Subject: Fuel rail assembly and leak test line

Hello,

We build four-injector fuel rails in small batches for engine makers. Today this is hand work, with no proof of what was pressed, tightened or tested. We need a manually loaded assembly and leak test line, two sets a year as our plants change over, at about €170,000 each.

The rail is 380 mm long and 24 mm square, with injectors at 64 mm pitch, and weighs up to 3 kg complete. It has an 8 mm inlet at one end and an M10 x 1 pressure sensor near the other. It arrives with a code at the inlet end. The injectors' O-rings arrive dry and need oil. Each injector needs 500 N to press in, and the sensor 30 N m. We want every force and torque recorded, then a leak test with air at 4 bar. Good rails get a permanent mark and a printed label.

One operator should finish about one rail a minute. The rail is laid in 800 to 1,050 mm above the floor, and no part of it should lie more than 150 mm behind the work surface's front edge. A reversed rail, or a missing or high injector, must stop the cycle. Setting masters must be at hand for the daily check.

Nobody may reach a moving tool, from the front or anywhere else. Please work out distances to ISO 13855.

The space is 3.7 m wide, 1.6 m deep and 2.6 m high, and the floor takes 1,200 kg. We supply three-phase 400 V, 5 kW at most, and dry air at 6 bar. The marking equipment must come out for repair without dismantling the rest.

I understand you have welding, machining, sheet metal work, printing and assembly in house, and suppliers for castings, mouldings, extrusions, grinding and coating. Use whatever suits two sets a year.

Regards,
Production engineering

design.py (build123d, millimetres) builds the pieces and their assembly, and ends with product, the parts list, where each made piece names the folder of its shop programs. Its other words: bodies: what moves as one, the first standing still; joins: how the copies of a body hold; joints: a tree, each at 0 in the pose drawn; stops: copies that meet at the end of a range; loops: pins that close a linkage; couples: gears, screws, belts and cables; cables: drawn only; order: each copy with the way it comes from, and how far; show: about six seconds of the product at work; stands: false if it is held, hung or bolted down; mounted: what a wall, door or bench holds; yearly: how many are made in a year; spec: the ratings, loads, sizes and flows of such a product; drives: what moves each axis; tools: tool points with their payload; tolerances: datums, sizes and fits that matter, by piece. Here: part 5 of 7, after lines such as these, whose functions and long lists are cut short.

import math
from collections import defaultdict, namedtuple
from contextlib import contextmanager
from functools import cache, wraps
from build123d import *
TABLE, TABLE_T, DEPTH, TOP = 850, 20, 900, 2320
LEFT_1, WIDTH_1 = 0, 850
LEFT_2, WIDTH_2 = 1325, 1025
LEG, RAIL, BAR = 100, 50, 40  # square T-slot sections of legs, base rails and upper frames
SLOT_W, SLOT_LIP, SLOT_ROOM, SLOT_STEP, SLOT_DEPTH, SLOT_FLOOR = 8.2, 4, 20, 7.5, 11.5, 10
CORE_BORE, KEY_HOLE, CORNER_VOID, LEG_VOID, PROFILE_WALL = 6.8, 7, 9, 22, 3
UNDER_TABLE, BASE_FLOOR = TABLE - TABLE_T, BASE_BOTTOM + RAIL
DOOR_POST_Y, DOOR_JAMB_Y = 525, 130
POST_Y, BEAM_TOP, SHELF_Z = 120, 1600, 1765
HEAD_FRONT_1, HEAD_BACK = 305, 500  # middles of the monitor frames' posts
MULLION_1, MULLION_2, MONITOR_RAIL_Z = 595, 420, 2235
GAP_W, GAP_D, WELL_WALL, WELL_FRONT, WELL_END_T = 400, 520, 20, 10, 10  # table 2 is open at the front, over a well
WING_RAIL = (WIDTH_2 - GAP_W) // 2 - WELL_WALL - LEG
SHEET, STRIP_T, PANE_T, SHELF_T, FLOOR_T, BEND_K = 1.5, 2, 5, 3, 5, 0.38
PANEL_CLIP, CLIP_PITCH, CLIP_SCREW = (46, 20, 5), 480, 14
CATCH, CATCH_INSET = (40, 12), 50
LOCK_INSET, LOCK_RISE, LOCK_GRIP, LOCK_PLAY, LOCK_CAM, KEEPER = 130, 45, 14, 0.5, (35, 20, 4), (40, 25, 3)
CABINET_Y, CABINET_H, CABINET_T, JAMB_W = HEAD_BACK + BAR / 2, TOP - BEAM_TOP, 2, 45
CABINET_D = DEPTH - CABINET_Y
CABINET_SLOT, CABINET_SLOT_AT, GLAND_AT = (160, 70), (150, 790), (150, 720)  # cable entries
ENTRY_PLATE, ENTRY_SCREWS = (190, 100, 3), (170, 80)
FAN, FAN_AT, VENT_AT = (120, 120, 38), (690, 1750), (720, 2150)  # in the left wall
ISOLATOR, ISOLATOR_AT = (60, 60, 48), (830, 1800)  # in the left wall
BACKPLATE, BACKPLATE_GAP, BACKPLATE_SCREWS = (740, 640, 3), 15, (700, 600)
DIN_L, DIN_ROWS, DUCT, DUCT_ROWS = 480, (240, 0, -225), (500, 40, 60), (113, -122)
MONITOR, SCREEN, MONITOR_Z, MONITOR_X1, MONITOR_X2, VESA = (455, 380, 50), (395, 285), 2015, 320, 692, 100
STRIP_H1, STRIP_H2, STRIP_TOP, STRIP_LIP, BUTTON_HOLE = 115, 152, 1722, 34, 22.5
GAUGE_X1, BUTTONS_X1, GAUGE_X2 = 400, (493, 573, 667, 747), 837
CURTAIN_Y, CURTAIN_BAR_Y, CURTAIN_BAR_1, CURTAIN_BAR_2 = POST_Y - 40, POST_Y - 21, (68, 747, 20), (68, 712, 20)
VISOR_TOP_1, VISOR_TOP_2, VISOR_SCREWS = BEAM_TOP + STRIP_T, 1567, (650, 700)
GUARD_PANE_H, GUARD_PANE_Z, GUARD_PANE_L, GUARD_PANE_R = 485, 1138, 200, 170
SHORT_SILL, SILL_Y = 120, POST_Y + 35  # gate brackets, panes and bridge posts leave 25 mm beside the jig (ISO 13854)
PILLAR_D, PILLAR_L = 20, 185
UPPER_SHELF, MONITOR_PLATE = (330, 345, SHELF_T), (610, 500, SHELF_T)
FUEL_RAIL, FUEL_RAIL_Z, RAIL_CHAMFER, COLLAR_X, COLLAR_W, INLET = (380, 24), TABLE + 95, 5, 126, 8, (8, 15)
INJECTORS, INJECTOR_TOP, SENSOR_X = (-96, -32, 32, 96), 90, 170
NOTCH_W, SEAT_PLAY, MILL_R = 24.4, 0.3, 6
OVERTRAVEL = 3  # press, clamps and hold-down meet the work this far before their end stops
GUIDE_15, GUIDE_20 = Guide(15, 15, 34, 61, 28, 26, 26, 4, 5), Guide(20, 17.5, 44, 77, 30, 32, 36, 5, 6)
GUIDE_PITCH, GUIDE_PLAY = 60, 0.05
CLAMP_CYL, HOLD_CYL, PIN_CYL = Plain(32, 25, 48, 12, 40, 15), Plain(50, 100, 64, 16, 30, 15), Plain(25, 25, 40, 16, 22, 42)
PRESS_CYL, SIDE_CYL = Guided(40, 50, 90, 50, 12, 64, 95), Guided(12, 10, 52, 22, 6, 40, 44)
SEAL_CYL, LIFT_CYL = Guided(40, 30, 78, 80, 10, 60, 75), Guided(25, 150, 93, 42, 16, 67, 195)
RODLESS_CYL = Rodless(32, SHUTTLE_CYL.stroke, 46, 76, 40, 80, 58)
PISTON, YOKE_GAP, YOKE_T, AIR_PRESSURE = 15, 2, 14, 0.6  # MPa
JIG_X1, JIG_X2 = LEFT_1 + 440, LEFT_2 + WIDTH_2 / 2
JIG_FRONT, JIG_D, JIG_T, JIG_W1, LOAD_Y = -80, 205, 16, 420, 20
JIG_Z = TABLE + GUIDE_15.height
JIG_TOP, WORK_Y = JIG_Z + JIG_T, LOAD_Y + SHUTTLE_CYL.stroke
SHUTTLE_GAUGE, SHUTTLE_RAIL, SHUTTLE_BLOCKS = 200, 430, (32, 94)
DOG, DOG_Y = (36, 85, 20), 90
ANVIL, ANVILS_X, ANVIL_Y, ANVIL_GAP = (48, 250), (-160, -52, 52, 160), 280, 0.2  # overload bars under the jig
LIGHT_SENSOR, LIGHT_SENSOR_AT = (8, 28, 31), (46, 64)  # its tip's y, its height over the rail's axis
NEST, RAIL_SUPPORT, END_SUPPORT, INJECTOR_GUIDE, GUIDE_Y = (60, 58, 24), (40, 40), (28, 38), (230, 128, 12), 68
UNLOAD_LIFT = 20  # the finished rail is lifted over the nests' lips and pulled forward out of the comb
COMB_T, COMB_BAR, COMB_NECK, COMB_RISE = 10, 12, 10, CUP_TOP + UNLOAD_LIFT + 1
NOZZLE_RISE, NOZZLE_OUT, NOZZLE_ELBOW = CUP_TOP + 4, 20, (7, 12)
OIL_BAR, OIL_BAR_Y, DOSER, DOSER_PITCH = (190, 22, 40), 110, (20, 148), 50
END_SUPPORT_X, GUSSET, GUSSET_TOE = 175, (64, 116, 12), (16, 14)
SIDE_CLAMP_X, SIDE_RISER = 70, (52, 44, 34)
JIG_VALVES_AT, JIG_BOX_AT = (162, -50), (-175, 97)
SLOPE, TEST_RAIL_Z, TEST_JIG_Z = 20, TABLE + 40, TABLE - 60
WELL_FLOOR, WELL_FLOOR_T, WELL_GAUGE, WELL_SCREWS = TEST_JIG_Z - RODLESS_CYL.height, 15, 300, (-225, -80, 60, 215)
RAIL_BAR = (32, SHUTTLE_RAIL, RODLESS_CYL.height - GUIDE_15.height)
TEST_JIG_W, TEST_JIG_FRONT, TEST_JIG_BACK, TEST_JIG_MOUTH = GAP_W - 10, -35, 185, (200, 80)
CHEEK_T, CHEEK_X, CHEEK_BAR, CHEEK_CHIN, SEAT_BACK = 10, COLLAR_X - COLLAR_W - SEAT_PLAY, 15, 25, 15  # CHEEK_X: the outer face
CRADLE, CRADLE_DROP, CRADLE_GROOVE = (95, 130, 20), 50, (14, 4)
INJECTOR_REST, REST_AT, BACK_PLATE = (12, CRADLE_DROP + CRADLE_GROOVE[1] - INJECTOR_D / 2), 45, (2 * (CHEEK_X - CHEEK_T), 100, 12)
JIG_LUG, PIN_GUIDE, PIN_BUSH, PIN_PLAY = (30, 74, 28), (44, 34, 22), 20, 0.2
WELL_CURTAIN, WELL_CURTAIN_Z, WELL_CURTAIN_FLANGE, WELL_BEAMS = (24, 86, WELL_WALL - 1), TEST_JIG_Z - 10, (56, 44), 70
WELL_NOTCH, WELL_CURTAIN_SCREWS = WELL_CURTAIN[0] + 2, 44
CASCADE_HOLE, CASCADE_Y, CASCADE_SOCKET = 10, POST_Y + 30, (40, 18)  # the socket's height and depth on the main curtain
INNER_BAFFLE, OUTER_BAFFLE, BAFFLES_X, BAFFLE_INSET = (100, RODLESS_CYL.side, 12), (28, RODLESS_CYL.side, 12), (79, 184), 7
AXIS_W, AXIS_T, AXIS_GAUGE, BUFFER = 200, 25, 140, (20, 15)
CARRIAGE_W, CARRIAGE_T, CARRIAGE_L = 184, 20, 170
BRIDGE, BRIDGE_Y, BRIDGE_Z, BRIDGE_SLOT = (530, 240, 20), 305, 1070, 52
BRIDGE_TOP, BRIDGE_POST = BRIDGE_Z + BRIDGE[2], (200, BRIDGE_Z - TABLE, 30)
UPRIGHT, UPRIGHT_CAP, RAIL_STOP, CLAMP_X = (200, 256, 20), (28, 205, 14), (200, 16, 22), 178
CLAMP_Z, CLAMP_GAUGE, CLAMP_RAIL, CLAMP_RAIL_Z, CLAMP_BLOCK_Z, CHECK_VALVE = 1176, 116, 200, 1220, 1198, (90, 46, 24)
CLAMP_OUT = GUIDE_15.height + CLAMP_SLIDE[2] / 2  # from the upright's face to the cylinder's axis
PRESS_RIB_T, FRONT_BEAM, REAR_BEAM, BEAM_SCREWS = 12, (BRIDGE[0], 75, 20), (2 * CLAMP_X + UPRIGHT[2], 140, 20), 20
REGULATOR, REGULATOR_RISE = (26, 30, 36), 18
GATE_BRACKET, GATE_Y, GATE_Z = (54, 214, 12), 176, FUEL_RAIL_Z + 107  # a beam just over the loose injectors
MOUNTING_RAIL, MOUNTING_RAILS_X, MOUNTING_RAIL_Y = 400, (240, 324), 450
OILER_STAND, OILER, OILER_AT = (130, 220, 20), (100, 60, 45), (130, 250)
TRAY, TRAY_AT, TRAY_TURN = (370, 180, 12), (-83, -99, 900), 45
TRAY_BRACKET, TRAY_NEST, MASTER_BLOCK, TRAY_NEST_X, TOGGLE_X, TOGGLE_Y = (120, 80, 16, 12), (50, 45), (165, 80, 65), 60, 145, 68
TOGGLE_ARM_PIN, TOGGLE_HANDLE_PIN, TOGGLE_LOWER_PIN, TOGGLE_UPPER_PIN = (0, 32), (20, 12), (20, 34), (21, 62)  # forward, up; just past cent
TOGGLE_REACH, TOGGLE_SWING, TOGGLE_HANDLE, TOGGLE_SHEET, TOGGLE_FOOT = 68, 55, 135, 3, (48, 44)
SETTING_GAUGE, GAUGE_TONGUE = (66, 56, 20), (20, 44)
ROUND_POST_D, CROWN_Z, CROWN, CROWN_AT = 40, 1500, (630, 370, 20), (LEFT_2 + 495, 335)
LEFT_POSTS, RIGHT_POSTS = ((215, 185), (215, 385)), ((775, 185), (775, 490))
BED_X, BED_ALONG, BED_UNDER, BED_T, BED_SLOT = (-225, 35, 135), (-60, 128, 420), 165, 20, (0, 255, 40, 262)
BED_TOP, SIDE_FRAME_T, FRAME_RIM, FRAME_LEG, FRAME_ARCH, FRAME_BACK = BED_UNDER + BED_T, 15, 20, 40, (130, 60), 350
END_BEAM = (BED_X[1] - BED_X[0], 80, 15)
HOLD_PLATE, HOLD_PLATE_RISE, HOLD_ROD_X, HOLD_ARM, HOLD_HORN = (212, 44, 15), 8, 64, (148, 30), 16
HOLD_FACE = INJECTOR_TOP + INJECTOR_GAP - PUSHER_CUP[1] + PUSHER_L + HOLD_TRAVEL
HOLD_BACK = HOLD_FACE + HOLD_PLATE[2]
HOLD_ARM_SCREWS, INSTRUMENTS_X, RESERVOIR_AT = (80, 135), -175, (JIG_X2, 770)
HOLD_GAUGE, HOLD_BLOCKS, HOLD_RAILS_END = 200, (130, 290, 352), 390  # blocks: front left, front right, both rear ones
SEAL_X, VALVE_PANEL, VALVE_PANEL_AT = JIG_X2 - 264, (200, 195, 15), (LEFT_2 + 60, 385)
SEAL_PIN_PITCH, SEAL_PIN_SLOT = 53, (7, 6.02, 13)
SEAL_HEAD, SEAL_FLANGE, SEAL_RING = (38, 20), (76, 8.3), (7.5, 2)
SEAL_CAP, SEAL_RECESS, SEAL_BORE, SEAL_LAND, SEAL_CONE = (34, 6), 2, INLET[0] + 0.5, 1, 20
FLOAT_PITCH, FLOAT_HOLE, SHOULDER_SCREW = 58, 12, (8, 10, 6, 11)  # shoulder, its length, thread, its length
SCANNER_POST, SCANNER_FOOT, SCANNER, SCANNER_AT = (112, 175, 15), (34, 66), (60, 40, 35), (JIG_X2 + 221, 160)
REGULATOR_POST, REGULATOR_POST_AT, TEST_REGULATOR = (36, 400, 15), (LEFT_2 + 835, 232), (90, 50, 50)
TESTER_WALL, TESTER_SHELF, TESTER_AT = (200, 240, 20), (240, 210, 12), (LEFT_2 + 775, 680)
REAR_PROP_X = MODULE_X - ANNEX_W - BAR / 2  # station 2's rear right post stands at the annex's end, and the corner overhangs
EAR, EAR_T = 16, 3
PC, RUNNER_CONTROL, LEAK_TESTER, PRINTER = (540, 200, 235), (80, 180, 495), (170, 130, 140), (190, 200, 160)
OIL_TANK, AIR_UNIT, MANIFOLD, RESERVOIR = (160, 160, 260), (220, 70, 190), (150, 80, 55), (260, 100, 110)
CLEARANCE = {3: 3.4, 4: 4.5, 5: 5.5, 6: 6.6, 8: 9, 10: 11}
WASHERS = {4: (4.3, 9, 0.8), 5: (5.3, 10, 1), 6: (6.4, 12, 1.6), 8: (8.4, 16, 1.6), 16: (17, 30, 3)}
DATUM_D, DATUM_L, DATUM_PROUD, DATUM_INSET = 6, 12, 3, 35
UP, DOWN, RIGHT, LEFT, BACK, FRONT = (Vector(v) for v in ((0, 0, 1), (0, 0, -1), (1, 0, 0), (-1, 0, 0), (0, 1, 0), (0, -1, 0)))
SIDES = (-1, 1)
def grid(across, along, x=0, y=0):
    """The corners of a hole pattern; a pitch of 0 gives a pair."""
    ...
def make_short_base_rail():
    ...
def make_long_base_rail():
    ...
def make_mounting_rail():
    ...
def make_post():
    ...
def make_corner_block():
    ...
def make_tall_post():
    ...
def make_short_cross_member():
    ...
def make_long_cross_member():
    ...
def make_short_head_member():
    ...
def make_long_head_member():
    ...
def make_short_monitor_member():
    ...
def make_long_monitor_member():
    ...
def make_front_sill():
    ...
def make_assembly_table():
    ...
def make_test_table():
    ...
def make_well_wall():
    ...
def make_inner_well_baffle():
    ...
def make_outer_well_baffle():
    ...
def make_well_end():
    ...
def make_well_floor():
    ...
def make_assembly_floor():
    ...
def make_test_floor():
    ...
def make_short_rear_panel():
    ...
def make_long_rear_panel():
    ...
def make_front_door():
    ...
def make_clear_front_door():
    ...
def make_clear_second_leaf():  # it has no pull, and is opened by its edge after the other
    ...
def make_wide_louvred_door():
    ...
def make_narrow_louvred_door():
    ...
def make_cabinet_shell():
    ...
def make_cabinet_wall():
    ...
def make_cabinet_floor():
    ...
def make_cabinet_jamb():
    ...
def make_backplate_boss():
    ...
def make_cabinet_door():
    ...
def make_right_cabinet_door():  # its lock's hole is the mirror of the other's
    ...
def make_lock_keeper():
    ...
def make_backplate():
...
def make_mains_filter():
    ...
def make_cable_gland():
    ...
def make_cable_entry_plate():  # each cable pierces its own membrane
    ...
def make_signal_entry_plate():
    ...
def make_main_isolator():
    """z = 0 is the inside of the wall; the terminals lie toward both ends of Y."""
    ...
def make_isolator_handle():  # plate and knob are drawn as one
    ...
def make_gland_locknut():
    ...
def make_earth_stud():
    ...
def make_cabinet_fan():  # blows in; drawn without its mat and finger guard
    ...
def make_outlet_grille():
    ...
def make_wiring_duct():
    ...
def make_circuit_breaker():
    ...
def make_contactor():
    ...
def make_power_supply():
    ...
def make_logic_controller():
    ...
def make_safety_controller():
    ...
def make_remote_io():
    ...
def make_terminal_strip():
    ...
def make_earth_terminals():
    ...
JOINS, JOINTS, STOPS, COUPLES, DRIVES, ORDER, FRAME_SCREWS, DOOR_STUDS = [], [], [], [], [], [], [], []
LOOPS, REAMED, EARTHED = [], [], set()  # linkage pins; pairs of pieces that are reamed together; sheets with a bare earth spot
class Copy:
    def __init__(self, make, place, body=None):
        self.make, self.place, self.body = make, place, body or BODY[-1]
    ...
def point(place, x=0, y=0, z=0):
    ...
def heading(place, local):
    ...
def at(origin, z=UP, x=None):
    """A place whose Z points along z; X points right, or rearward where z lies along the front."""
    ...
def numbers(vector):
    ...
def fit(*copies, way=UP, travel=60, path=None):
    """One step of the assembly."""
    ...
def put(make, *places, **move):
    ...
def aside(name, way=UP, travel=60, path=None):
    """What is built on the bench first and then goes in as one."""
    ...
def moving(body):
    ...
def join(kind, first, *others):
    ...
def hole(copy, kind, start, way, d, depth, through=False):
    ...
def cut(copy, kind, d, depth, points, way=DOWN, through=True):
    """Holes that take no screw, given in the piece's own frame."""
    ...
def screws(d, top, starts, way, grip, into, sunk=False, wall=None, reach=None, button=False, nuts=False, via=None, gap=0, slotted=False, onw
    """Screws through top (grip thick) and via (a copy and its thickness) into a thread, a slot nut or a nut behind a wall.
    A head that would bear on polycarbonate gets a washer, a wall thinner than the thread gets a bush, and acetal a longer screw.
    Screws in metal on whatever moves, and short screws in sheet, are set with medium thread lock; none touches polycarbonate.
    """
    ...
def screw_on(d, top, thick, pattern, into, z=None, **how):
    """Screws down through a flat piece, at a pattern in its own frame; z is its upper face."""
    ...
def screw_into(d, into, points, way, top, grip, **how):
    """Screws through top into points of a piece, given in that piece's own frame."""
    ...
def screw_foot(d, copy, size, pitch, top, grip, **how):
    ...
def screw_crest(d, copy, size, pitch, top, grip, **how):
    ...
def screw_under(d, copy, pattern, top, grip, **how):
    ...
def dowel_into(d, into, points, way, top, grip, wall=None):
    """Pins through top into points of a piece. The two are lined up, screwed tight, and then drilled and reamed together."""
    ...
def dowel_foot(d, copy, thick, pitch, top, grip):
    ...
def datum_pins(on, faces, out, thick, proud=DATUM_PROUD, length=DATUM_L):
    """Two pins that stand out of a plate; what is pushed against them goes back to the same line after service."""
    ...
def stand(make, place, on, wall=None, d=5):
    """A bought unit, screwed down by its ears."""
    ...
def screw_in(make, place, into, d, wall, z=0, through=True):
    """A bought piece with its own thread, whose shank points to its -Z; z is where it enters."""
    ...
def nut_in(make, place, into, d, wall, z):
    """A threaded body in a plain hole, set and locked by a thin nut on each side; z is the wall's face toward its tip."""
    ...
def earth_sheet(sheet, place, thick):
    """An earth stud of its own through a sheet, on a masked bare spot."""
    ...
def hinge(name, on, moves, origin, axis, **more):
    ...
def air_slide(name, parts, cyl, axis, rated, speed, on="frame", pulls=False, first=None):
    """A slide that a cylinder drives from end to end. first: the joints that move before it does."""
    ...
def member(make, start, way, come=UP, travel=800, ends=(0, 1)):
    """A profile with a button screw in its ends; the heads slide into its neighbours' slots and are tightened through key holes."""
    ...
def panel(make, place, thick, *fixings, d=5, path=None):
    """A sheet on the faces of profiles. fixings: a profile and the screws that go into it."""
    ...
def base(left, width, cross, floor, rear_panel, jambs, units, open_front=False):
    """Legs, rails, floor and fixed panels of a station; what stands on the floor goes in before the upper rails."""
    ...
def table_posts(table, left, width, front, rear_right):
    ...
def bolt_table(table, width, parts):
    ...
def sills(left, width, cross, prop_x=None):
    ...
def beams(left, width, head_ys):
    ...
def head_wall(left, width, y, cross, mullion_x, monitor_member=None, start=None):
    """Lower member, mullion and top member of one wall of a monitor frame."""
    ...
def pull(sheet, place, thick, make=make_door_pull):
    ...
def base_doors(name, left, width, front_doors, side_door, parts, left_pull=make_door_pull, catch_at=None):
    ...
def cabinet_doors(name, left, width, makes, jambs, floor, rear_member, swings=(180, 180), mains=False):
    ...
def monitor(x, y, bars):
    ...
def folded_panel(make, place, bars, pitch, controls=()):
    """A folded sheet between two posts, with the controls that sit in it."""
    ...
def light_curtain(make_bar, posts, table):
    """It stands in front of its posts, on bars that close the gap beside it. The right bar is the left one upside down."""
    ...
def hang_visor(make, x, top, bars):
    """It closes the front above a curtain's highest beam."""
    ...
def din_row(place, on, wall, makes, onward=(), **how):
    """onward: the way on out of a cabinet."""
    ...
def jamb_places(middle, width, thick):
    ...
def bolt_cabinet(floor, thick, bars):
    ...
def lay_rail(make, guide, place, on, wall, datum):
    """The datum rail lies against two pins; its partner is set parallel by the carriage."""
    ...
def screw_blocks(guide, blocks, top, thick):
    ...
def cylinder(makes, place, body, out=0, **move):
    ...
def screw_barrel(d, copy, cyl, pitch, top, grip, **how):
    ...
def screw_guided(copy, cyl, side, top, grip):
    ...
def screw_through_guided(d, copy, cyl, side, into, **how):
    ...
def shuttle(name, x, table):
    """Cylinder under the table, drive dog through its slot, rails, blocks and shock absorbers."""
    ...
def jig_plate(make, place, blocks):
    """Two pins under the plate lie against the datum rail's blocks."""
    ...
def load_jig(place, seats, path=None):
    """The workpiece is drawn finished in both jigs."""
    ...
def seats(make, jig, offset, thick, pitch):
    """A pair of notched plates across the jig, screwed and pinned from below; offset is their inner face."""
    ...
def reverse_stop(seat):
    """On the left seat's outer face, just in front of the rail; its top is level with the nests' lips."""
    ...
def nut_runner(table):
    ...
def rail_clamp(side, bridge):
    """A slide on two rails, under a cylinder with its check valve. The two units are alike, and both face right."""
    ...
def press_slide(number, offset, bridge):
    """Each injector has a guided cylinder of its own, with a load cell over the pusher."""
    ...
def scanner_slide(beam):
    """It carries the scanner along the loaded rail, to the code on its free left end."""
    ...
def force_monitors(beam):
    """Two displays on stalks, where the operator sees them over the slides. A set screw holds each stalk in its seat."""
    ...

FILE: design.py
def tooling_bridge(table):
    """Two beams tie the press ribs to the uprights; the posts close the force loop beside the jig."""
    span, parts = BRIDGE[0] / 2, {}
    posts = put(make_bridge_post, *(at((JIG_X1 + x, BRIDGE_Y, TABLE), RIGHT) for x in (-span, span - BRIDGE_POST[2])))
    for post in posts:
        screw_foot(8, post, BRIDGE_POST, 150, table, TABLE_T, sunk=True)
        dowel_foot(6, post, BRIDGE_POST[2], 100, table, TABLE_T)
    with aside("bridge", travel=450):
        bridge = put(make_bridge, Pos(JIG_X1, BRIDGE_Y, BRIDGE_Z))
        ribs, parts["presses"], parts["load cells"], parts["pushers"] = zip(*(press_slide(k + 1, x, bridge) for k, x in enumerate(INJECTORS)))
        uprights, parts["checks"], parts["clamps"] = zip(*(rail_clamp(side, bridge) for side in SIDES))
        bars = []
        for make, (long, high, thick), x, side in ((make_front_beam, FRONT_BEAM, JIG_X1, -1), (make_rear_beam, REAR_BEAM, JIG_X1 - CLAMP_OUT - UPRIGHT[2] / 2, 1)):
            outside = BRIDGE_Y + side * BRIDGE[1] / 2
            bars.append(put(make, at((x, outside + thick * (side < 0), BRIDGE_TOP), FRONT), way=BACK * side))
            for web, wide in (*((rib, PRESS_RIB_T) for rib in ribs), *((post, UPRIGHT[2]) for post in uprights)):
                screws(6, bars[-1], [Vector(web.at(z=wide / 2).X, outside, BRIDGE_TOP + z) for z in (BEAM_SCREWS, high - BEAM_SCREWS)], FRONT * side, thick, web, sunk=True)
            screw_foot(8, bars[-1], (long, high, thick), long - 120, bridge, BRIDGE[2], sunk=True)
        parts["regulators"] = [stand(make_press_regulator, bars[0].place * Pos(x, REGULATOR_RISE, FRONT_BEAM[2]), bars[0], FRONT_BEAM[2], d=4) for x in INJECTORS]
        cut(bars[0], "drill", 18, FRONT_BEAM[2], [(x, REGULATOR_RISE, FRONT_BEAM[2]) for x in INJECTORS])  # for their tubes
        parts["scanner"], parts["scan"] = scanner_slide(bars[0])
        parts["force monitors"] = force_monitors(bars[1])
    for post in posts:
        screw_crest(8, post, BRIDGE_POST, 150, bridge, BRIDGE[2], sunk=True)
        dowel_into(6, post, [(x, BRIDGE_POST[1], BRIDGE_POST[2] / 2) for x, _ in grid(100, 0)], FRONT, bridge, BRIDGE[2])
    return parts


def height_gate(table):
    """A light beam across the jig's path stops the shuttle if an injector stands too high."""
    thick, sensors = GATE_BRACKET[2], []
    for side in SIDES:
        middle = JIG_X1 + side * (BRIDGE[0] / 2 - BRIDGE_POST[2] + thick / 2)
        with aside("gate bracket"):
            bracket = put(make_gate_bracket, at((middle - thick / 2, GATE_Y, TABLE), RIGHT))
            sensors.append(nut_in(make_gate_sensor, at((middle - side * (thick / 2 + 7), GATE_Y, GATE_Z), LEFT * side), bracket, LIGHT_SENSOR[0], thick, -7))
        screw_foot(6, bracket, GATE_BRACKET, 34, table, TABLE_T, sunk=True)
    return sensors


def lay_profile(make, place, table):
    """A profile that lies on the table, screwed through the floor of its upper slot."""
    bar = put(make, place)
    screws(4, bar, [bar.at(z=z) + UP * (BAR / 2 - SLOT_DEPTH) for z in (25, make.length - 25)], DOWN, BAR - SLOT_DEPTH, table, wall=TABLE_T, reach=12)
    return bar


def side_clamp(side, jig):
    """Its urethane pad pushes the rail against the rear flanks of the nests."""
    name, cyl = f"{'left' if side < 0 else 'right'} side clamp", SIDE_CYL
    x, y = side * SIDE_CLAMP_X, LOAD_Y - FUEL_RAIL[1] / 2 - (cyl.stroke - OVERTRAVEL) - BUFFER[1] - YOKE_T - YOKE_GAP
    riser = put(make_side_clamp_riser, jig.place * Pos(x, y - cyl.length / 2, JIG_T))
    screw_under(6, riser, grid(0, 24), jig, JIG_T, sunk=True)
    with aside("side clamp"):
        parts = cylinder((make_side_clamp_cylinder, make_side_clamp_yoke), at(jig.at(x, y, JIG_T + SIDE_RISER[2] + cyl.thick / 2), BACK, LEFT), name)
        with moving(name):
            screw_in(make_buffer, parts[1].place * Pos(0, 0, YOKE_GAP + YOKE_T), parts[1], 6, 11, through=False)
    screw_through_guided(4, parts[0], cyl, 1, riser)
    air_slide(name, parts, cyl, BACK, 55, 50, on=jig.body)
    return parts[0]


def assembly_jig(dog, blocks):
    """The guide carries the comb that holds the loose injectors upright, a sensor for each, and a nozzle that oils its bare O-ring."""
    thick, (tip, rise) = INJECTOR_GUIDE[2], LIGHT_SENSOR_AT
    face = GUIDE_Y - thick
    with moving("assembly shuttle"):
        with aside("assembly jig"):
            jig = jig_plate(make_assembly_jig_plate, Pos(JIG_X1, 0, JIG_Z), blocks)
            nests = seats(make_nest, jig, COLLAR_X + SEAT_PLAY, NEST[2], 40)
            reverse_stop(nests[0])
            for make, x in ((make_inlet_support, -END_SUPPORT_X), (make_rail_support, 0), (make_end_support, END_SUPPORT_X)):
                screw_under(6, put(make, jig.place * Pos(x, LOAD_Y, JIG_T)), grid(0, 16, y=3), jig, JIG_T, sunk=True)
            guide = put(make_injector_guide, at(jig.at(0, GUIDE_Y, JIG_T), FRONT))
            screw_foot(5, guide, INJECTOR_GUIDE, 120, jig, JIG_T, sunk=True)
            dowel_foot(5, guide, thick, 90, jig, JIG_T)
            clamps = [side_clamp(side, jig) for side in SIDES]
            valves = stand(make_jig_valve_block, jig.place * Pos(*JIG_VALVES_AT, JIG_T), jig, JIG_T, d=4)
        screw_blocks(GUIDE_15, blocks, jig, JIG_T)
        screw_crest(5, dog, DOG, 20, jig, JIG_T, sunk=True)
        for side in SIDES:
            end, (long, high, wide), (toe, step) = side * INJECTOR_GUIDE[0] / 2, GUSSET, GUSSET_TOE
            gusset = put(make_guide_gusset, at(jig.at(end - wide * (side < 0), face, JIG_T), RIGHT))
            screw_into(4, guide, [(end, z, thick / 2) for z in (NEST[1] + 8, high - 12)], LEFT * side, gusset, wide)
            screws(4, gusset, [gusset.at(long - toe / 2 + 2, step, wide / 2)], DOWN, step, jig, wall=JIG_T)
        comb = put(make_injector_comb, Pos(JIG_X1, LOAD_Y, FUEL_RAIL_Z + COMB_RISE), way=FRONT)
        screw_into(4, comb, [(x, face - LOAD_Y, COMB_T / 2) for x in INJECTORS], FRONT, guide, thick)
        sensors = [nut_in(make_light_sensor, at((JIG_X1 + x, tip, FUEL_RAIL_Z + rise), FRONT), guide, LIGHT_SENSOR[0], thick, tip - face) for x in INJECTORS]
        nozzles = [screw_in(make_oil_nozzle, at((JIG_X1 + x, GUIDE_Y, FUEL_RAIL_Z + NOZZLE_RISE), BACK), guide, 8, thick) for x in INJECTORS]
        bar = stand(make_oil_distributor, jig.place * Pos(0, OIL_BAR_Y, JIG_T), jig, JIG_T, d=4)
        box = stand(make_signal_box, jig.place * Pos(*JIG_BOX_AT, JIG_T), jig, JIG_T, d=4)
        load_jig(Pos(JIG_X1, LOAD_Y, FUEL_RAIL_Z), nests, [UP * UNLOAD_LIFT, FRONT * 120])
    return {"jig": jig, "jig sensors": sensors, "jig box": box, "nozzles": nozzles, "oil bar": bar, "side clamps": clamps, "jig valves": valves}


def toggle_clamp(name, place, tray):
    """Base, handle, link and arm make a four-bar linkage, which is drawn shut."""
    makes, bodies = (make_toggle_base, make_toggle_handle, make_toggle_link, make_toggle_arm), ("frame", name, f"{name} link", f"{name} arm")
    foot, handle, link, arm = fit(*(Copy(make, place, body) for make, body in zip(makes, bodies)))
    screw_on(5, foot, TOGGLE_SHEET, grid(32, 32, TOGGLE_HANDLE_PIN[0] / 2), tray, wall=TRAY[2])
    lever, upper, pivot, lower = (foot.at(x, 0, z) for x, z in (TOGGLE_HANDLE_PIN, TOGGLE_UPPER_PIN, TOGGLE_ARM_PIN, TOGGLE_LOWER_PIN))
    axis = foot.way(FRONT)
    hinge(name, "frame", name, lever, axis, range=[0, TOGGLE_SWING], holds_by=[foot.name, handle.name])
    hinge(link.body, name, link.body, upper, axis)
    hinge(arm.body, "frame", arm.body, pivot, axis)
    LOOPS.append({"between": [link.body, arm.body], "at": numbers(lower), "axis": numbers(axis)})
    STOPS.extend({"joint": name, "at": end, "between": [handle.name, foot.name]} for end in (0, TOGGLE_SWING))


def master_tray(post):
    reach, rise, arm, flange = TRAY_BRACKET
    bracket = put(make_tray_bracket, at((LEFT_1, POST_Y - BAR / 2, TRAY_AT[2]), RIGHT), way=FRONT)
    screws(6, bracket, [bracket.at(-flange, y, BAR / 2) for y in (22, rise - 12)], BACK, flange, post)
    place = Pos(*TRAY_AT) * Rot(0, 0, TRAY_TURN)
    tray = put(make_tray, place)
    screw_into(6, bracket, [(x, 0, BAR / 2) for x in (15 - reach, -60)], FRONT, tray, TRAY[2], sunk=True, wall=arm)
    screw_under(6, put(make_master_block, place * Pos(0, 75, TRAY[2])), grid(100, 0, y=-15), tray, TRAY[2], sunk=True)
    for side in SIDES:
        nest = put(make_tray_nest, place * Pos(side * TRAY_NEST_X, -45, TRAY[2]))
        screw_under(6, nest, [(0, 0)], tray, TRAY[2], sunk=True)
        join("rests", put(make_setting_master, nest.place * Pos(0, 0, TRAY_NEST[1] - 15)), nest)
        spot = place * Pos(side * TOGGLE_X, TOGGLE_Y - TOGGLE_REACH, TRAY[2])
        datum_pins(tray, [point(spot, x, -(SETTING_GAUGE[1] + DATUM_D) / 2) for x, _ in grid(SETTING_GAUGE[0] - 18, 0)], UP, TRAY[2], 2 * DATUM_PROUD, 16)
        join("rests", put(make_setting_gauge, spot), tray)
        toggle_clamp(f"{'left' if side < 0 else 'right'} tray clamp", place * at((side * TOGGLE_X, TOGGLE_Y, TRAY[2]), UP, FRONT), tray)


def entry_plate(left, floor):
    entry = put(make_cable_entry_plate if left == LEFT_1 else make_signal_entry_plate, Pos(left + CABINET_SLOT_AT[0], CABINET_SLOT_AT[1], BEAM_TOP + CABINET_T))
    screw_on(5, entry, ENTRY_PLATE[2], grid(*ENTRY_SCREWS), floor, button=True, nuts=True, wall=CABINET_T)
    return entry

def control_cabinet(side_beams):
    middle, wall_y = LEFT_1 + WIDTH_1 / 2, CABINET_Y + CABINET_T
    with aside("control cabinet", travel=CABINET_H):
        with aside("cabinet weldment"):  # TIG stitch welds, ground flush outside
            wall = put(make_cabinet_wall, at((middle, wall_y, BEAM_TOP), FRONT))
            face = at((middle, wall_y, BEAM_TOP + CABINET_H / 2), BACK, LEFT)
            bosses = put(make_backplate_boss, *(face * Pos(*p) for p in grid(*BACKPLATE_SCREWS)), way=BACK)
            shell = put(make_cabinet_shell, Pos(middle, CABINET_Y + CABINET_D / 2, TOP), travel=CABINET_H)
            floor = put(make_cabinet_floor, Pos(middle, (wall_y + DEPTH) / 2, BEAM_TOP), way=DOWN)
            jambs = put(make_cabinet_jamb, *jamb_places(middle, WIDTH_1, CABINET_T), way=BACK)
            keepers = put(make_lock_keeper, *(at((x, DEPTH - LOCK_GRIP + LOCK_PLAY + KEEPER[2], BEAM_TOP + CABINET_T), FRONT) for x, _ in grid(2 * LOCK_INSET, 0, middle)), way=BACK)
            join("weld", floor, *keepers)
            join("weld", wall, shell, floor, *bosses)
            join("weld", shell, floor, *jambs)
        gland = put(make_cable_gland, Pos(*GLAND_AT, BEAM_TOP), way=DOWN)
        hole(floor, "drill", gland.at(), UP, 20.5, CABINET_T, True)
        put(make_gland_locknut, gland.place * Pos(0, 0, CABINET_T))
        entry = entry_plate(LEFT_1, floor)
        floor_stud = earth_sheet(floor, Pos(LEFT_1 + 75, GLAND_AT[1] - 60, BEAM_TOP + CABINET_T), CABINET_T)
        isolator = put(make_main_isolator, at((LEFT_1 + CABINET_T, *ISOLATOR_AT), LEFT), way=RIGHT)
        hole(shell, "drill", isolator.at(z=CABINET_T), RIGHT, BUTTON_HOLE, CABINET_T, True)
        put(make_isolator_handle, isolator.place * Pos(0, 0, CABINET_T), way=LEFT)
        vents = []
        for make, (y, z), thick in ((make_cabinet_fan, FAN_AT, FAN[2]), (make_outlet_grille, VENT_AT, 10)):
            vents.append(put(make, at((LEFT_1 + CABINET_T, y, z), RIGHT), way=RIGHT))
            hole(shell, "drill", Vector(LEFT_1, y, z), RIGHT, FAN[0] - 10, CABINET_T, True)
            screw_under(4, vents[-1], grid(105, 105), shell, CABINET_T, wall=thick, button=True)
        with aside("backplate", BACK, CABINET_D + 20):
            board = put(make_backplate, face * Pos(0, 0, BACKPLATE_GAP))
            top, thick = board.place * Pos(0, 0, BACKPLATE[2]), BACKPLATE[2]
            rows = (
                (make_circuit_breaker, make_circuit_breaker, make_power_supply, make_contactor, make_contactor),
                (make_logic_controller, make_safety_controller, make_remote_io),
                (make_earth_terminals, make_terminal_strip, make_terminal_strip),
            )
            gear = [din_row(top * Pos(-85, y), board, thick, row) for y, row in zip(DIN_ROWS, rows)]
            for duct in put(make_wiring_duct, *(top * Pos(-85, y) for y in DUCT_ROWS), way=BACK):
                screw_on(5, duct, 2, grid(DUCT[0] - 60, 0), board, wall=thick, button=True)
            servo = stand(make_servo_drive, top * Pos(295, 150) * Rot(0, 0, 90), board, thick)
            mains = stand(make_mains_filter, top * Pos(255, -120) * Rot(0, 0, 90), board, thick)
            stud = earth_sheet(board, top * Pos(-350, -200), thick)
        for boss in bosses:
            screw_into(6, boss, [(0, 0, BACKPLATE_GAP)], DOWN, board, thick, wall=BACKPLATE_GAP)
    bolt_cabinet(floor, CABINET_T, side_beams)
    return floor, jambs, {"gear": gear, "drive": servo, "filter": mains, "fan": vents[0], "gland": gland, "entry": entry, "isolator": isolator, "cabinet studs": (stud, floor_stud)}


def assembly_station():
    left, width, cross = LEFT_1, WIDTH_1, make_short_cross_member
    parts = base(left, width, make_short_base_rail, make_assembly_floor, make_short_rear_panel, [DOOR_POST_Y], [(make_oil_tank, 260, 250), (make_air_service_unit, 560, 650)])
    with aside("assembly table", travel=120):
        table = put(make_assembly_table, Pos(left, 0, UNDER_TABLE))
        parts["shuttle"], dog, blocks = shuttle("assembly shuttle", JIG_X1, table)
        for anvil in put(make_anvil, *(Pos(JIG_X1 + x, ANVIL_Y, TABLE) for x in ANVILS_X)):
            screw_on(6, anvil, GUIDE_15.height - ANVIL_GAP, grid(0, ANVIL[1] - 80), table, sunk=True, wall=TABLE_T)
        parts |= assembly_jig(dog, blocks)
        parts["runner"], parts["feed"], parts["socket"] = nut_runner(table)
        parts["gate"] = height_gate(table)
        parts |= tooling_bridge(table)
        post = put(make_oiler_stand, at((left + OILER_AT[0], OILER_AT[1], TABLE), RIGHT))
        screw_foot(8, post, OILER_STAND, 90, table, TABLE_T, sunk=True)
        parts["oiler"] = stand(make_oil_valve, at(post.at(0, OILER_STAND[1], OILER_STAND[2] / 2), UP, BACK), post)
        rails = [lay_profile(make_mounting_rail, at((left + x, MOUNTING_RAIL_Y, TABLE + BAR / 2), BACK), table) for x in MOUNTING_RAILS_X]
        parts["manifolds"] = [stand(make_valve_manifold, at(rail.at(z=MANIFOLD[0] - 10) + UP * BAR / 2, UP, BACK * side), rail) for rail, side in zip(rails, (1, -1))]
        parts["stud"] = screw_in(make_earth_stud, Pos(left + 120, 700, TABLE), table, 6, TABLE_T)
        posts = table_posts(table, left, width, make_post, make_post)
    bolt_table(table, width, parts)
    rear = sills(left, width, cross)
    for x, way in ((left + BAR, RIGHT), (left + width - BAR, LEFT)):
        lay_profile(make_front_sill, at((x, SILL_Y, TABLE + BAR / 2), way, UP.cross(way)), table)  # behind the curtain's lowest beams
    parts["curtain"], curtain_bars = light_curtain(make_long_curtain_bar, posts[:2], table)
    for make, wide, post, side in ((make_left_guard_pane, GUARD_PANE_L, posts[0], 1), (make_right_guard_pane, GUARD_PANE_R, posts[1], -1)):
        offset = side * (wide / 2 - 15)
        panel(make, at(post.at(offset, BAR / 2, GUARD_PANE_Z - TABLE), BACK), PANE_T, (post, grid(0, 400, -offset)), path=[BACK * 3, UP * CABINET_H])
    side_beams, heads = beams(left, width, (HEAD_FRONT_1, HEAD_BACK))
    cover = hang_visor(make_assembly_visor, left, VISOR_TOP_1, curtain_bars)
    for bar in side_beams:
        screws(5, cover, [Vector(bar.at().X, y, VISOR_TOP_1) for y in (170, 250)], DOWN, STRIP_T, bar, button=True)
    master_tray(posts[0])
    controls = [(make_pressure_gauge, GAUGE_X1), *((make_push_button, x) for x in BUTTONS_X1[:-1]), (make_stop_button, BUTTONS_X1[-1])]
    front, mullion = head_wall(left, width, HEAD_FRONT_1, cross, MULLION_1, make_short_monitor_member, BAR)
    place = at((left + width / 2, HEAD_FRONT_1 - BAR / 2, STRIP_TOP - STRIP_H1 / 2), FRONT)
    parts["controls"] = folded_panel(make_assembly_control_strip, place, [heads[0][0], heads[1][0]], 70, [(make, x - width / 2, 0) for make, x in controls])
    parts["monitor"] = monitor(left + MONITOR_X1, HEAD_FRONT_1 + BAR / 2, [heads[0][0], mullion])
    back = member(cross, (left + BAR, HEAD_BACK, SHELF_Z - BAR / 2), RIGHT)
    member(cross, (left + BAR, HEAD_BACK, TOP - BAR / 2), RIGHT)
    for post, _ in heads:
        member(make_short_head_member, (post.at().X, HEAD_FRONT_1 + BAR / 2, TOP - BAR / 2), BACK)
    y, half = (HEAD_FRONT_1 + HEAD_BACK) / 2, (HEAD_BACK - HEAD_FRONT_1) / 2
    place = at((left + width, y, (BEAM_TOP + TOP - BAR) / 2), RIGHT)
    folded_panel(make_head_side_panel, place, heads[1], CLIP_PITCH)
    for post, side in zip(heads[1], SIDES):
        for clip in put(make_panel_clip, *(place * Pos(*p) * Rot(0, 0, 90 - 90 * side) for p in grid(0, CLIP_PITCH, side * (half - CLIP_SCREW))), way=RIGHT):
            screw_on(5, clip, PANEL_CLIP[2], [(CLIP_SCREW, 0)], post, button=True)
    with aside("controller shelf", path=[UP * 8, BACK * 260]):
        shelf = put(make_controller_shelf, Pos(left + (MULLION_1 + width - BAR / 2) / 2, y, SHELF_Z))
        unit = parts["runner controller"] = put(make_runner_controller, Pos(left + MULLION_1 + BAR / 2 + 6 + RUNNER_CONTROL[0] / 2, y, SHELF_Z + SHELF_T))
        screw_under(5, unit, grid(RUNNER_CONTROL[0] - 24, 110), shelf, SHELF_T, button=True)
    for bar, side in zip((front, back), SIDES):
        screw_on(5, shelf, SHELF_T, grid(160, 0, y=side * half), bar, button=True)
    floor, jambs, inside = control_cabinet(side_beams)
    cabinet_doors("control cabinet", left, width, (make_cabinet_door, make_right_cabinet_door), jambs, floor, rear, mains=True)
    base_doors("assembly", left, width, [make_front_door] * 2, make_wide_louvred_door, parts)
    return parts | inside


# ================================================================ station 2: leak test
def slope_at(x, y, z):
    """A place on the rail's axis whose Y runs up the slope."""
    return Pos(x, y, z) * Rot(SLOPE, 0, 0)


def well_guard(floor, walls):
    """No hand gets through the well under the light curtain."""
    for make, size, x in zip((make_inner_well_baffle, make_outer_well_baffle), (INNER_BAFFLE, OUTER_BAFFLE), BAFFLES_X):
        for baffle in put(make, *(at((JIG_X2 + side * x, CURTAIN_Y + size[2] / 2, WELL_FLOOR), FRONT) for side in SIDES)):
            screw_foot(5, baffle, size, size[0] - 2 * BAFFLE_INSET, floor, WELL_FLOOR_T, sunk=True)
        if size == INNER_BAFFLE:
            cut(baffle, "drill", KEY_HOLE, size[2], [(0, size[1] / 2, size[2])])  # for the shuttle's tube
    pair = []
    for make, wall, way in zip((make_well_curtain_emitter, make_well_curtain_receiver), walls, (RIGHT, LEFT)):
        place = at(Vector(JIG_X2, CURTAIN_Y, WELL_CURTAIN_Z) - way * (GAP_W / 2 + WELL_WALL), way, UP.cross(way))
        pair.append(put(make, place, way=-way, travel=30))
        screws(5, pair[-1], [pair[-1].at(x, y, -EAR_T) for x, y in grid(WELL_CURTAIN_SCREWS, 0, y=WELL_CURTAIN_FLANGE[1] / 2)], way, EAR_T, wall, wall=WELL_WALL, reach=WELL_WALL - EAR_T)
    return pair


def well(table):
    """A trough under the table's gap, with the test shuttle's rails and its rodless cylinder."""
    name, y, cyl, blocks = "test shuttle", (GAP_D + WELL_FRONT) / 2, RODLESS_CYL, []
    with aside("well", DOWN, 100):
        floor = put(make_well_floor, Pos(JIG_X2, y, WELL_FLOOR - WELL_FLOOR_T))
        walls = put(make_well_wall, *(at((JIG_X2 + x, y, WELL_FLOOR), RIGHT) for x in (-GAP_W / 2 - WELL_WALL, GAP_W / 2)))
        for wall in walls:
            screw_into(6, wall, [(u, 0, WELL_WALL / 2) for u in WELL_SCREWS], BACK, floor, WELL_FLOOR_T, sunk=True)
        end = put(make_well_end, at((JIG_X2, GAP_D, (WELL_FLOOR + UNDER_TABLE) / 2), BACK), way=BACK)
        for wall, side in zip(walls, SIDES):
            screw_on(6, end, WELL_END_T, grid(0, 60, side * (GAP_W + WELL_WALL) / 2), wall)
        for x, _ in grid(WELL_GAUGE, 0):
            bar = put(make_rail_bar, Pos(JIG_X2 + x, WELL_FRONT + SHUTTLE_RAIL / 2, WELL_FLOOR))
            screw_under(6, bar, [(0, k * 3 * GUIDE_PITCH) for k in (-1, 0, 1)], floor, WELL_FLOOR_T, sunk=True)
            rail = lay_rail(make_shuttle_rail, GUIDE_15, bar.place * Pos(0, 0, RAIL_BAR[2]), bar, RAIL_BAR[2], x < 0)
            with moving(name):
                blocks += put(make_guide_block_15, *(rail.place * Pos(0, u - SHUTTLE_RAIL / 2) for u in SHUTTLE_BLOCKS), way=FRONT, travel=150)
        parts = cylinder((make_rodless_cylinder, make_rodless_saddle), Pos(JIG_X2, WELL_FRONT, WELL_FLOOR), name)
        screw_on(5, parts[0], cyl.side, [p for cover in rodless_ends(cyl) for p in grid(cyl.cover - 20, 0, y=cover)], floor, sunk=True, wall=WELL_FLOOR_T)
        curtains = well_guard(floor, walls)
    for wall in walls:
        screw_into(6, wall, [(u, UNDER_TABLE - WELL_FLOOR, WELL_WALL / 2) for u in WELL_SCREWS], FRONT, table, TABLE_T, sunk=True)
    air_slide(name, parts, cyl, BACK, 400, 300)
    return parts, blocks, curtains


def test_jig(saddle, blocks):
    """Two open cheeks hold the rail between its collars; the injectors point up the slope, on the rests of two cradle blocks."""
    slope, cyl, (_, long, thick) = slope_at(JIG_X2, LOAD_Y, TEST_RAIL_Z), RODLESS_CYL, CRADLE
    with moving("test shuttle"):
        with aside("test jig", path=[UP * 20, FRONT * 220]):
            jig, cheeks = jig_plate(make_test_jig_plate, Pos(JIG_X2, 0, TEST_JIG_Z), blocks), []
            for side in SIDES:
                with aside("cradle"):
                    block = put(make_cradle_block, slope * at((side * CRADLE_X, long / 2, -CRADLE_DROP - thick), UP, RIGHT * side))
                    for rest in put(make_injector_rest, *(slope * Pos(x, REST_AT, -CRADLE_DROP - CRADLE_GROOVE[1]) for x in INJECTORS if x * side > 0), way=block.way(UP)):
                        screw_under(4, rest, [(0, 0)], block, thick - CRADLE_GROOVE[1], sunk=True)
                    cheeks.append(put(make_jig_cheek, at(point(slope, side * CHEEK_X - CHEEK_T * (side > 0)), RIGHT), way=RIGHT * side))
                    screw_into(5, block, [(CRADLE[0] / 2, y, thick / 2) for y in (-45, 0, 45)], LEFT, cheeks[-1], CHEEK_T)
                screw_into(5, cheeks[-1], [(y, TEST_JIG_Z + JIG_T - TEST_RAIL_Z, CHEEK_T / 2) for y in (5, 75, 145)], BACK, jig, JIG_T, sunk=True)
                dowel_into(5, cheeks[-1], [(y, TEST_JIG_Z + JIG_T - TEST_RAIL_Z, CHEEK_T / 2) for y in (25, 125)], BACK, jig, JIG_T)
                lug = put(make_jig_lug, at(jig.at(side * (TEST_JIG_W - JIG_LUG[0]) / 2, TEST_JIG_FRONT + JIG_LUG[2], JIG_T), FRONT))
                screw_into(6, lug, [(x, 0, z) for x, z in grid(15, 14, y=JIG_LUG[2] / 2)], BACK, jig, JIG_T, sunk=True)
            back = put(make_jig_back_plate, at(jig.at(0, TEST_JIG_BACK, JIG_T), FRONT), way=BACK)
            screw_foot(5, back, BACK_PLATE, 120, jig, JIG_T, sunk=True)
        screw_blocks(GUIDE_15, blocks, jig, JIG_T)
        screw_into(6, saddle, [(x, y, cyl.height) for x, y in grid(0, 50, y=cyl.cap + cyl.saddle / 2)], DOWN, jig, JIG_T, sunk=True, reach=8)
        load_jig(slope * Rot(-90, 0, 0), cheeks)
    return jig


def lock_pin(side, table):
    """It shoots in front of the jig's lug and takes the hold-down's thrust off the shuttle's cylinder."""
    name, cyl, inward = f"{'left' if side < 0 else 'right'} lock pin", PIN_CYL, LEFT * side
    tip = Vector(JIG_X2 + side * (GAP_W / 2 + 1), TEST_JIG_FRONT + RODLESS_CYL.stroke - PIN_PLAY - cyl.rod / 2, TABLE + cyl.side / 2)
    with aside("pin guide"):
        guide = put(make_pin_guide, at((tip.X, tip.Y, TABLE), -inward, inward.cross(UP)))
        cut(guide, "bore", PIN_BUSH, PIN_GUIDE[2], [(0, cyl.side / 2, PIN_GUIDE[2])])
        join("press", guide, put(make_pin_bush, at(tip, -inward), way=-inward))
    screws(5, guide, [guide.at(x, PIN_GUIDE[1], PIN_GUIDE[2] / 2) for x, _ in grid(PIN_GUIDE[0] - 13, 0)], DOWN, PIN_GUIDE[1], table, sunk=True, wall=TABLE_T, reach=12)
    parts = cylinder((make_lock_pin_cylinder, make_lock_pin), at(tip - inward * cyl.nose, inward, UP), name, way=-inward, travel=30)
    screw_barrel(5, parts[0], cyl, 28, table, TABLE_T)
    air_slide(name, parts, cyl, inward, 200, 100)
    return parts[0]


def inlet_seal(table):
    name, cyl = "inlet seal", SEAL_CYL
    with aside("seal unit"):
        parts = cylinder((make_seal_cylinder, make_seal_yoke), at((SEAL_X, WORK_Y, TEST_RAIL_Z), RIGHT), name)
        with moving(name):
            head = put(make_seal_head, at(parts[1].at(z=YOKE_GAP + YOKE_T), RIGHT, UP), way=RIGHT)
            # The head floats 1 mm each way on two shoulder screws, whose washers leave it 0.1 mm; sponge sleeves centre it.
            shoulder, long, thread, _ = SHOULDER_SCREW
            cut(head, "drill", FLOAT_HOLE, SEAL_FLANGE[1], [(x, y, SEAL_FLANGE[1]) for x, y in grid(FLOAT_PITCH, 0)])
            for spot in (head.place * Pos(*p) for p in grid(FLOAT_PITCH, 0)):
                put(make_centring_sleeve, spot, way=RIGHT)
                put(washer(shoulder), spot * Pos(0, 0, long - WASHERS[shoulder][2]), way=RIGHT)
                screw_in(make_shoulder_screw, spot, parts[1], thread, YOKE_T)
            port = screw_in(make_test_fitting, head.place * at((0, -SEAL_HEAD[0] / 2, 13), FRONT), head, 5, SEAL_HEAD[0] / 2 - 3)
            # The ring seals radially once it is on the rail's 8 mm inlet: 1.6 mm of room, a squeeze of 20 %. At home it lies free.
            put(make_seal_ring, head.place * Pos(0, 0, SEAL_HEAD[1] - 0.625 * SEAL_RING[1]), way=RIGHT)
            cap = put(make_seal_cap, head.place * Pos(0, 0, SEAL_HEAD[1]), way=RIGHT)
            screw_on(3, cap, SEAL_CAP[1], grid(24, 0), head, sunk=True)
    screw_guided(parts[0], cyl, -1, table, TABLE_T)
    dowel_into(6, parts[0], [(x, -cyl.thick / 2, -cyl.length / 2) for x, _ in grid(SEAL_PIN_PITCH, 0)], BACK, table, TABLE_T)
    air_slide(name, parts, cyl, RIGHT, 600, 50)
    return parts[0], head, port


def hold_down(table):
    """A carriage on a sloping bed. Its cylinder draws the rods onto the rail and the cups over the injectors' tips."""
    name, cyl, slope, parts = "hold-down", HOLD_CYL, slope_at(JIG_X2, WORK_Y, TEST_RAIL_Z), {}
    uphill, off, top, blocks = heading(slope, BACK), heading(slope, UP), slope * Pos(0, 0, BED_TOP), []
    with aside("hold-down unit", travel=300):
        bed = put(make_slide_bed, slope * Pos(0, 0, BED_UNDER))
        for side, make, first in zip(SIDES, (make_shuttle_rail, make_runner_rail), HOLD_BLOCKS):
            lay_rail(make, GUIDE_15, top * Pos(side * HOLD_GAUGE / 2, HOLD_RAILS_END - make.size / 2), bed, BED_T, side < 0)
            with moving(name):
                blocks += put(make_guide_block_15, *(top * Pos(side * HOLD_GAUGE / 2, y) for y in (first, HOLD_BLOCKS[2])), way=uphill, travel=make.size)
        place = top * at((0, HOLD_BACK - cyl.stroke - cyl.nose, cyl.side / 2), BACK, UP)
        pair = cylinder((make_hold_down_cylinder, make_hold_down_piston_rod), place, name, cyl.stroke, way=off)
        screw_barrel(6, pair[0], cyl, 44, bed, BED_T)
        with moving(name):
            arm = put(make_hold_down_arm, slope * at((-HOLD_ARM[1] / 2, 0, 0), RIGHT), way=off, travel=BED_TOP + 20)
            carriage_z = BED_TOP + GUIDE_15.height
            hole(arm, "drill", pair[1].at(z=cyl.nose), uphill, CLEARANCE[8], HOLD_HORN, True)
            screw_into(8, pair[1], [(0, 0, cyl.nose)], DOWN, arm, HOLD_HORN, slotted=True)
            carriage = put(make_hold_down_carriage, slope * Pos(0, 0, carriage_z), way=off)
            screw_blocks(GUIDE_15, blocks, carriage, CARRIAGE_T)
            screw_on(8, carriage, CARRIAGE_T, [(0, HOLD_BACK + y) for y in HOLD_ARM_SCREWS], arm, sunk=True)
            with aside("hold-down plate", -uphill):
                platen = put(make_hold_down_plate, slope * at((0, HOLD_FACE, 0), BACK))
                for make, xs, how in ((make_pusher, INJECTORS, {"reach": 11}), (make_hold_down_rod, (-HOLD_ROD_X, HOLD_ROD_X), {})):
                    for piece in put(make, *(platen.place * at((x, 0, 0), DOWN) for x in xs), way=-uphill):
                        screw_under(6, piece, [(0, 0)], platen, HOLD_PLATE[2], sunk=True, **how)
            screws(6, platen, [platen.at(*p) for p in grid(0, 24, y=-HOLD_PLATE_RISE)], uphill, HOLD_PLATE[2], arm, sunk=True)
        beam = put(make_end_beam, top * at(((BED_X[0] + BED_X[1]) / 2, BED_ALONG[0], FRAME_RIM - END_BEAM[1] / 2), FRONT), way=-uphill)
        screw_on(6, beam, END_BEAM[2], grid(END_BEAM[0] - 140, 0, y=END_BEAM[1] / 2 - FRAME_RIM - BED_T / 2), bed, sunk=True)
        parts["hold box"] = stand(make_signal_box, top * at((-60, -30, 0), UP, BACK), bed, BED_T, d=4)
        for key, make, y in (("test valves", make_test_valve_block, 15), ("leak", make_reference_leak, 135)):
            parts[key] = stand(make, top * at((INSTRUMENTS_X, y, 0), UP, BACK), bed, BED_T)
        parts["check"] = put(make_check_valve, top * at((INSTRUMENTS_X - 15, 245, 0), UP, BACK), way=off)
        screw_on(5, parts["check"], CHECK_VALVE[2], grid(30, 0), bed, sunk=True, wall=BED_T)
        frames = []
        for make, side, x, spots in ((make_left_side_frame, -1, BED_X[0], (-30, 100, 230, 360)), (make_right_side_frame, 1, BED_X[2], (310, 345, 380))):
            frames.append(put(make, at(point(slope, x - SIDE_FRAME_T * (side < 0)), RIGHT), way=RIGHT * side))
            screw_into(6, bed, [(x, y, BED_T / 2) for y in spots], LEFT * side, frames[-1], SIDE_FRAME_T, sunk=True)
    for frame, front in zip(frames, FRAME_FRONTS):
        foot, half = TABLE - TEST_RAIL_Z, SIDE_FRAME_T / 2
        screw_into(8, frame, [(y, foot, half) for y in (front + FRAME_LEG / 2, FRAME_BACK - FRAME_LEG / 2)], BACK, table, TABLE_T, sunk=True)
        dowel_into(6, frame, [(FRAME_BACK - 1.5 * FRAME_LEG, foot, half)], BACK, table, TABLE_T)
    air_slide(name, pair, cyl, -uphill, 1000, 100, pulls=True)
    return parts | {"hold": pair[0]}


def crown(table):
    posts = [put(make, Pos(LEFT_2 + x, y, TABLE)) for make, spots in ((make_left_round_post, LEFT_POSTS), (make_right_round_post, RIGHT_POSTS)) for x, y in spots]
    for post in posts:
        screw_under(10, post, [(0, 0)], table, TABLE_T, sunk=True)
    roof = put(make_crown, Pos(*CROWN_AT, CROWN_Z))
    for post in posts:
        screw_into(10, post, [(0, 0, CROWN_Z - TABLE)], DOWN, roof, CROWN[2], sunk=True)


def test_instruments(table):
    parts = {}
    board = put(make_valve_panel, at((*VALVE_PANEL_AT, TABLE), RIGHT))
    screw_foot(6, board, VALVE_PANEL, 140, table, TABLE_T, sunk=True)
    parts["manifold"] = stand(make_valve_manifold, board.place * Pos(0, VALVE_PANEL[1] - MANIFOLD[1] / 2 - 15, VALVE_PANEL[2]), board, VALVE_PANEL[2])
    post = put(make_regulator_post, at((*REGULATOR_POST_AT, TABLE), FRONT))
    screw_foot(6, post, REGULATOR_POST, 20, table, TABLE_T, sunk=True)
    parts["regulator"] = stand(make_test_regulator, post.place * at((0, REGULATOR_POST[1] - TEST_REGULATOR[0] / 2 - EAR, REGULATOR_POST[2]), UP, BACK), post, REGULATOR_POST[2])
    parts["reservoir"] = stand(make_air_reservoir, Pos(*RESERVOIR_AT, TABLE), table, TABLE_T)
    wall = put(make_tester_wall, at((*TESTER_AT, TABLE), RIGHT))
    screw_foot(8, wall, TESTER_WALL, 150, table, TABLE_T, sunk=True)
    return parts | {"tester wall": wall}


def leak_tester(wall):
    """Its shelf reaches out over the marking carriage."""
    shelf = put(make_tester_shelf, Pos(*TESTER_AT, TABLE + TESTER_WALL[1]))
    screw_crest(6, wall, TESTER_WALL, 150, shelf, TESTER_SHELF[2])
    return stand(make_leak_tester, shelf.place * Pos((TESTER_SHELF[0] + TESTER_WALL[2]) / 2, -35, TESTER_SHELF[2]), shelf, TESTER_SHELF[2])


def raised_shelf(make, place, pattern, on, thick, **how):
    """A shelf on four pillars; place is where they stand."""
    pillars = put(make_pillar, *(place * Pos(*p) for p in pattern))
    for pillar in pillars:
        screw_under(6, pillar, [(0, 0)], on, thick, **how)
    shelf = put(make, place * Pos(0, 0, PILLAR_L))
    for pillar in pillars:
        screw_into(6, pillar, [(0, 0, PILLAR_L)], DOWN, shelf, SHELF_T, button=True)
    return shelf


def signal_cabinet(side_beams):
    middle, wall_y, level = LEFT_2 + WIDTH_2 / 2, CABINET_Y + CABINET_T, BEAM_TOP + CABINET_T
    with aside("signal cabinet", travel=CABINET_H):
        with aside("cabinet weldment"):  # TIG stitch welds, ground flush outside
            wall = put(make_signal_cabinet_wall, at((middle, wall_y, BEAM_TOP), FRONT))
            shell = put(make_signal_cabinet_shell, Pos(middle, CABINET_Y + CABINET_D / 2, TOP), travel=CABINET_H)
            floor = put(make_signal_cabinet_floor, Pos(middle, (wall_y + DEPTH) / 2, BEAM_TOP), way=DOWN)
            jambs = put(make_signal_cabinet_jamb, *jamb_places(middle, WIDTH_2, CABINET_T), way=BACK)
            join("weld", wall, shell, floor)
            join("weld", shell, floor, *jambs)
        inside = {"entry": entry_plate(LEFT_2, floor), "cabinet stud": earth_sheet(floor, Pos(LEFT_2 + 75, GLAND_AT[1] - 60, level), CABINET_T)}
        inside["gear"] = din_row(Pos(middle - 120, CABINET_Y + 110, level), floor, CABINET_T, (make_remote_io, make_terminal_strip, make_safety_controller), [UP * 20, BACK * CABINET_D], nuts=True)
    bolt_cabinet(floor, CABINET_T, side_beams)
    return floor, jambs, inside

def test_station():
    left, width, cross = LEFT_2, WIDTH_2, make_long_cross_member
    units = [(make_computer, 415, 230), (make_air_service_unit, 680, 650), (make_marker_controller, 330, 560)]
    parts = base(left, width, make_long_base_rail, make_test_floor, make_long_rear_panel, [DOOR_POST_Y, DOOR_JAMB_Y], units, open_front=True)
    with aside("test table", travel=120):
        table = put(make_test_table, Pos(left, 0, UNDER_TABLE))
        post = put(make_scanner_post, at((*SCANNER_AT, TABLE), FRONT))
        screw_foot(6, post, SCANNER_POST, 18, table, TABLE_T, sunk=True)
        parts["scanner"] = stand(make_barcode_scanner, Pos(post.at((SCANNER_FOOT[0] - SCANNER_POST[0]) / 2, SCANNER_POST[1], SCANNER_POST[2] / 2)), post)
        (parts["shuttle"], saddle), blocks, parts["well curtain"] = well(table)
        parts["jig"] = test_jig(saddle, blocks)
        parts["pins"] = [lock_pin(side, table) for side in SIDES]
        parts["seal"], parts["seal head"], parts["seal port"] = inlet_seal(table)
        parts |= hold_down(table) | test_instruments(table)
        crown(table)
        parts["stud"] = screw_in(make_earth_stud, Pos(left + 240, 820, TABLE), table, 6, TABLE_T)
        posts = table_posts(table, left, width, make_tall_post, make_corner_block)
    bolt_table(table, width, parts)
    rear = sills(left, width, cross, REAR_PROP_X)
    parts["tester"] = leak_tester(parts["tester wall"])
    side_beams, heads = beams(left, width, (HEAD_BACK,))
    front, mullion = head_wall(left, width, POST_Y, cross, MULLION_2, make_long_monitor_member, MULLION_2 + BAR / 2)
    back, _ = head_wall(left, width, HEAD_BACK, cross, MULLION_2)
    parts["curtain"], curtain_bars = light_curtain(make_short_curtain_bar, posts[:2], table)
    hang_visor(make_test_visor, left + BAR + 2, VISOR_TOP_2, curtain_bars)
    hole(table, "drill", Vector(parts["curtain"][1].at(z=CASCADE_SOCKET[1]).X, CASCADE_Y, TABLE), DOWN, CASCADE_HOLE, TABLE_T, True)  # for the lead of the well's receiver
    x = GAUGE_X2 - width / 2
    controls = [(make_pressure_gauge, x, 28), (make_stop_button, x + 13, -46), (make_push_button, x - 70, -46)]
    parts["controls"] = folded_panel(make_test_control_strip, at((left + width / 2, POST_Y - BAR / 2, STRIP_TOP - STRIP_H2 / 2), FRONT), posts[:2], 70, controls)
    y, half = (POST_Y + HEAD_BACK) / 2, (HEAD_BACK - POST_Y) / 2
    with aside("printer shelf", path=[UP * 8, FRONT * 450]):
        shelves = [put(make_left_shelf, Pos(left + (MULLION_2 + BAR / 2) / 2, y, SHELF_Z))]
        place = shelves[0].place * Pos(0, 0, SHELF_T)
        parts["printer"] = stand(make_barcode_printer, place * Pos(0, 60), shelves[0], SHELF_T)
        raised_shelf(make_upper_shelf, place, grid(UPPER_SHELF[0] - 24, UPPER_SHELF[1] - 30), shelves[0], SHELF_T, button=True)
    shelves.append(put(make_right_shelf, Pos(left + (MULLION_2 + width - BAR / 2) / 2, y, SHELF_Z), way=FRONT, travel=450))
    for shelf in shelves:
        for bar, side in zip((front, back), SIDES):
            screw_on(5, shelf, SHELF_T, grid(240, 0, y=side * half), bar, button=True)
    parts["monitor"] = monitor(left + MONITOR_X2, POST_Y + BAR / 2, [mullion, posts[1]])
    for post, (head,), out in zip(posts, heads, (LEFT, RIGHT)):
        member(make_long_head_member, (post.at().X, POST_Y + BAR / 2, TOP - BAR / 2), BACK)
        place = at(Vector(post.at().X, y, (SHELF_Z + TOP - BAR / 2) / 2) + out * BAR / 2, out, UP.cross(out))
        with aside("side pane", out):
            pane = put(make_head_side_pane, place)
            pull(pane, place * Pos(0, 135, PANE_T) * Rot(0, 0, 90), PANE_T)
        for bar, side in zip((post, head), SIDES):
            screw_on(5, pane, PANE_T, grid(0, 400, side * out.X * half), bar, button=True)
    floor, jambs, inside = signal_cabinet(side_beams)
    base_doors("test", left, width, (make_clear_second_leaf, make_clear_front_door), make_narrow_louvred_door, parts, None, WING_RAIL - CATCH[0])
    parts["cabinet"] = (jambs, floor, rear)
    return parts | inside
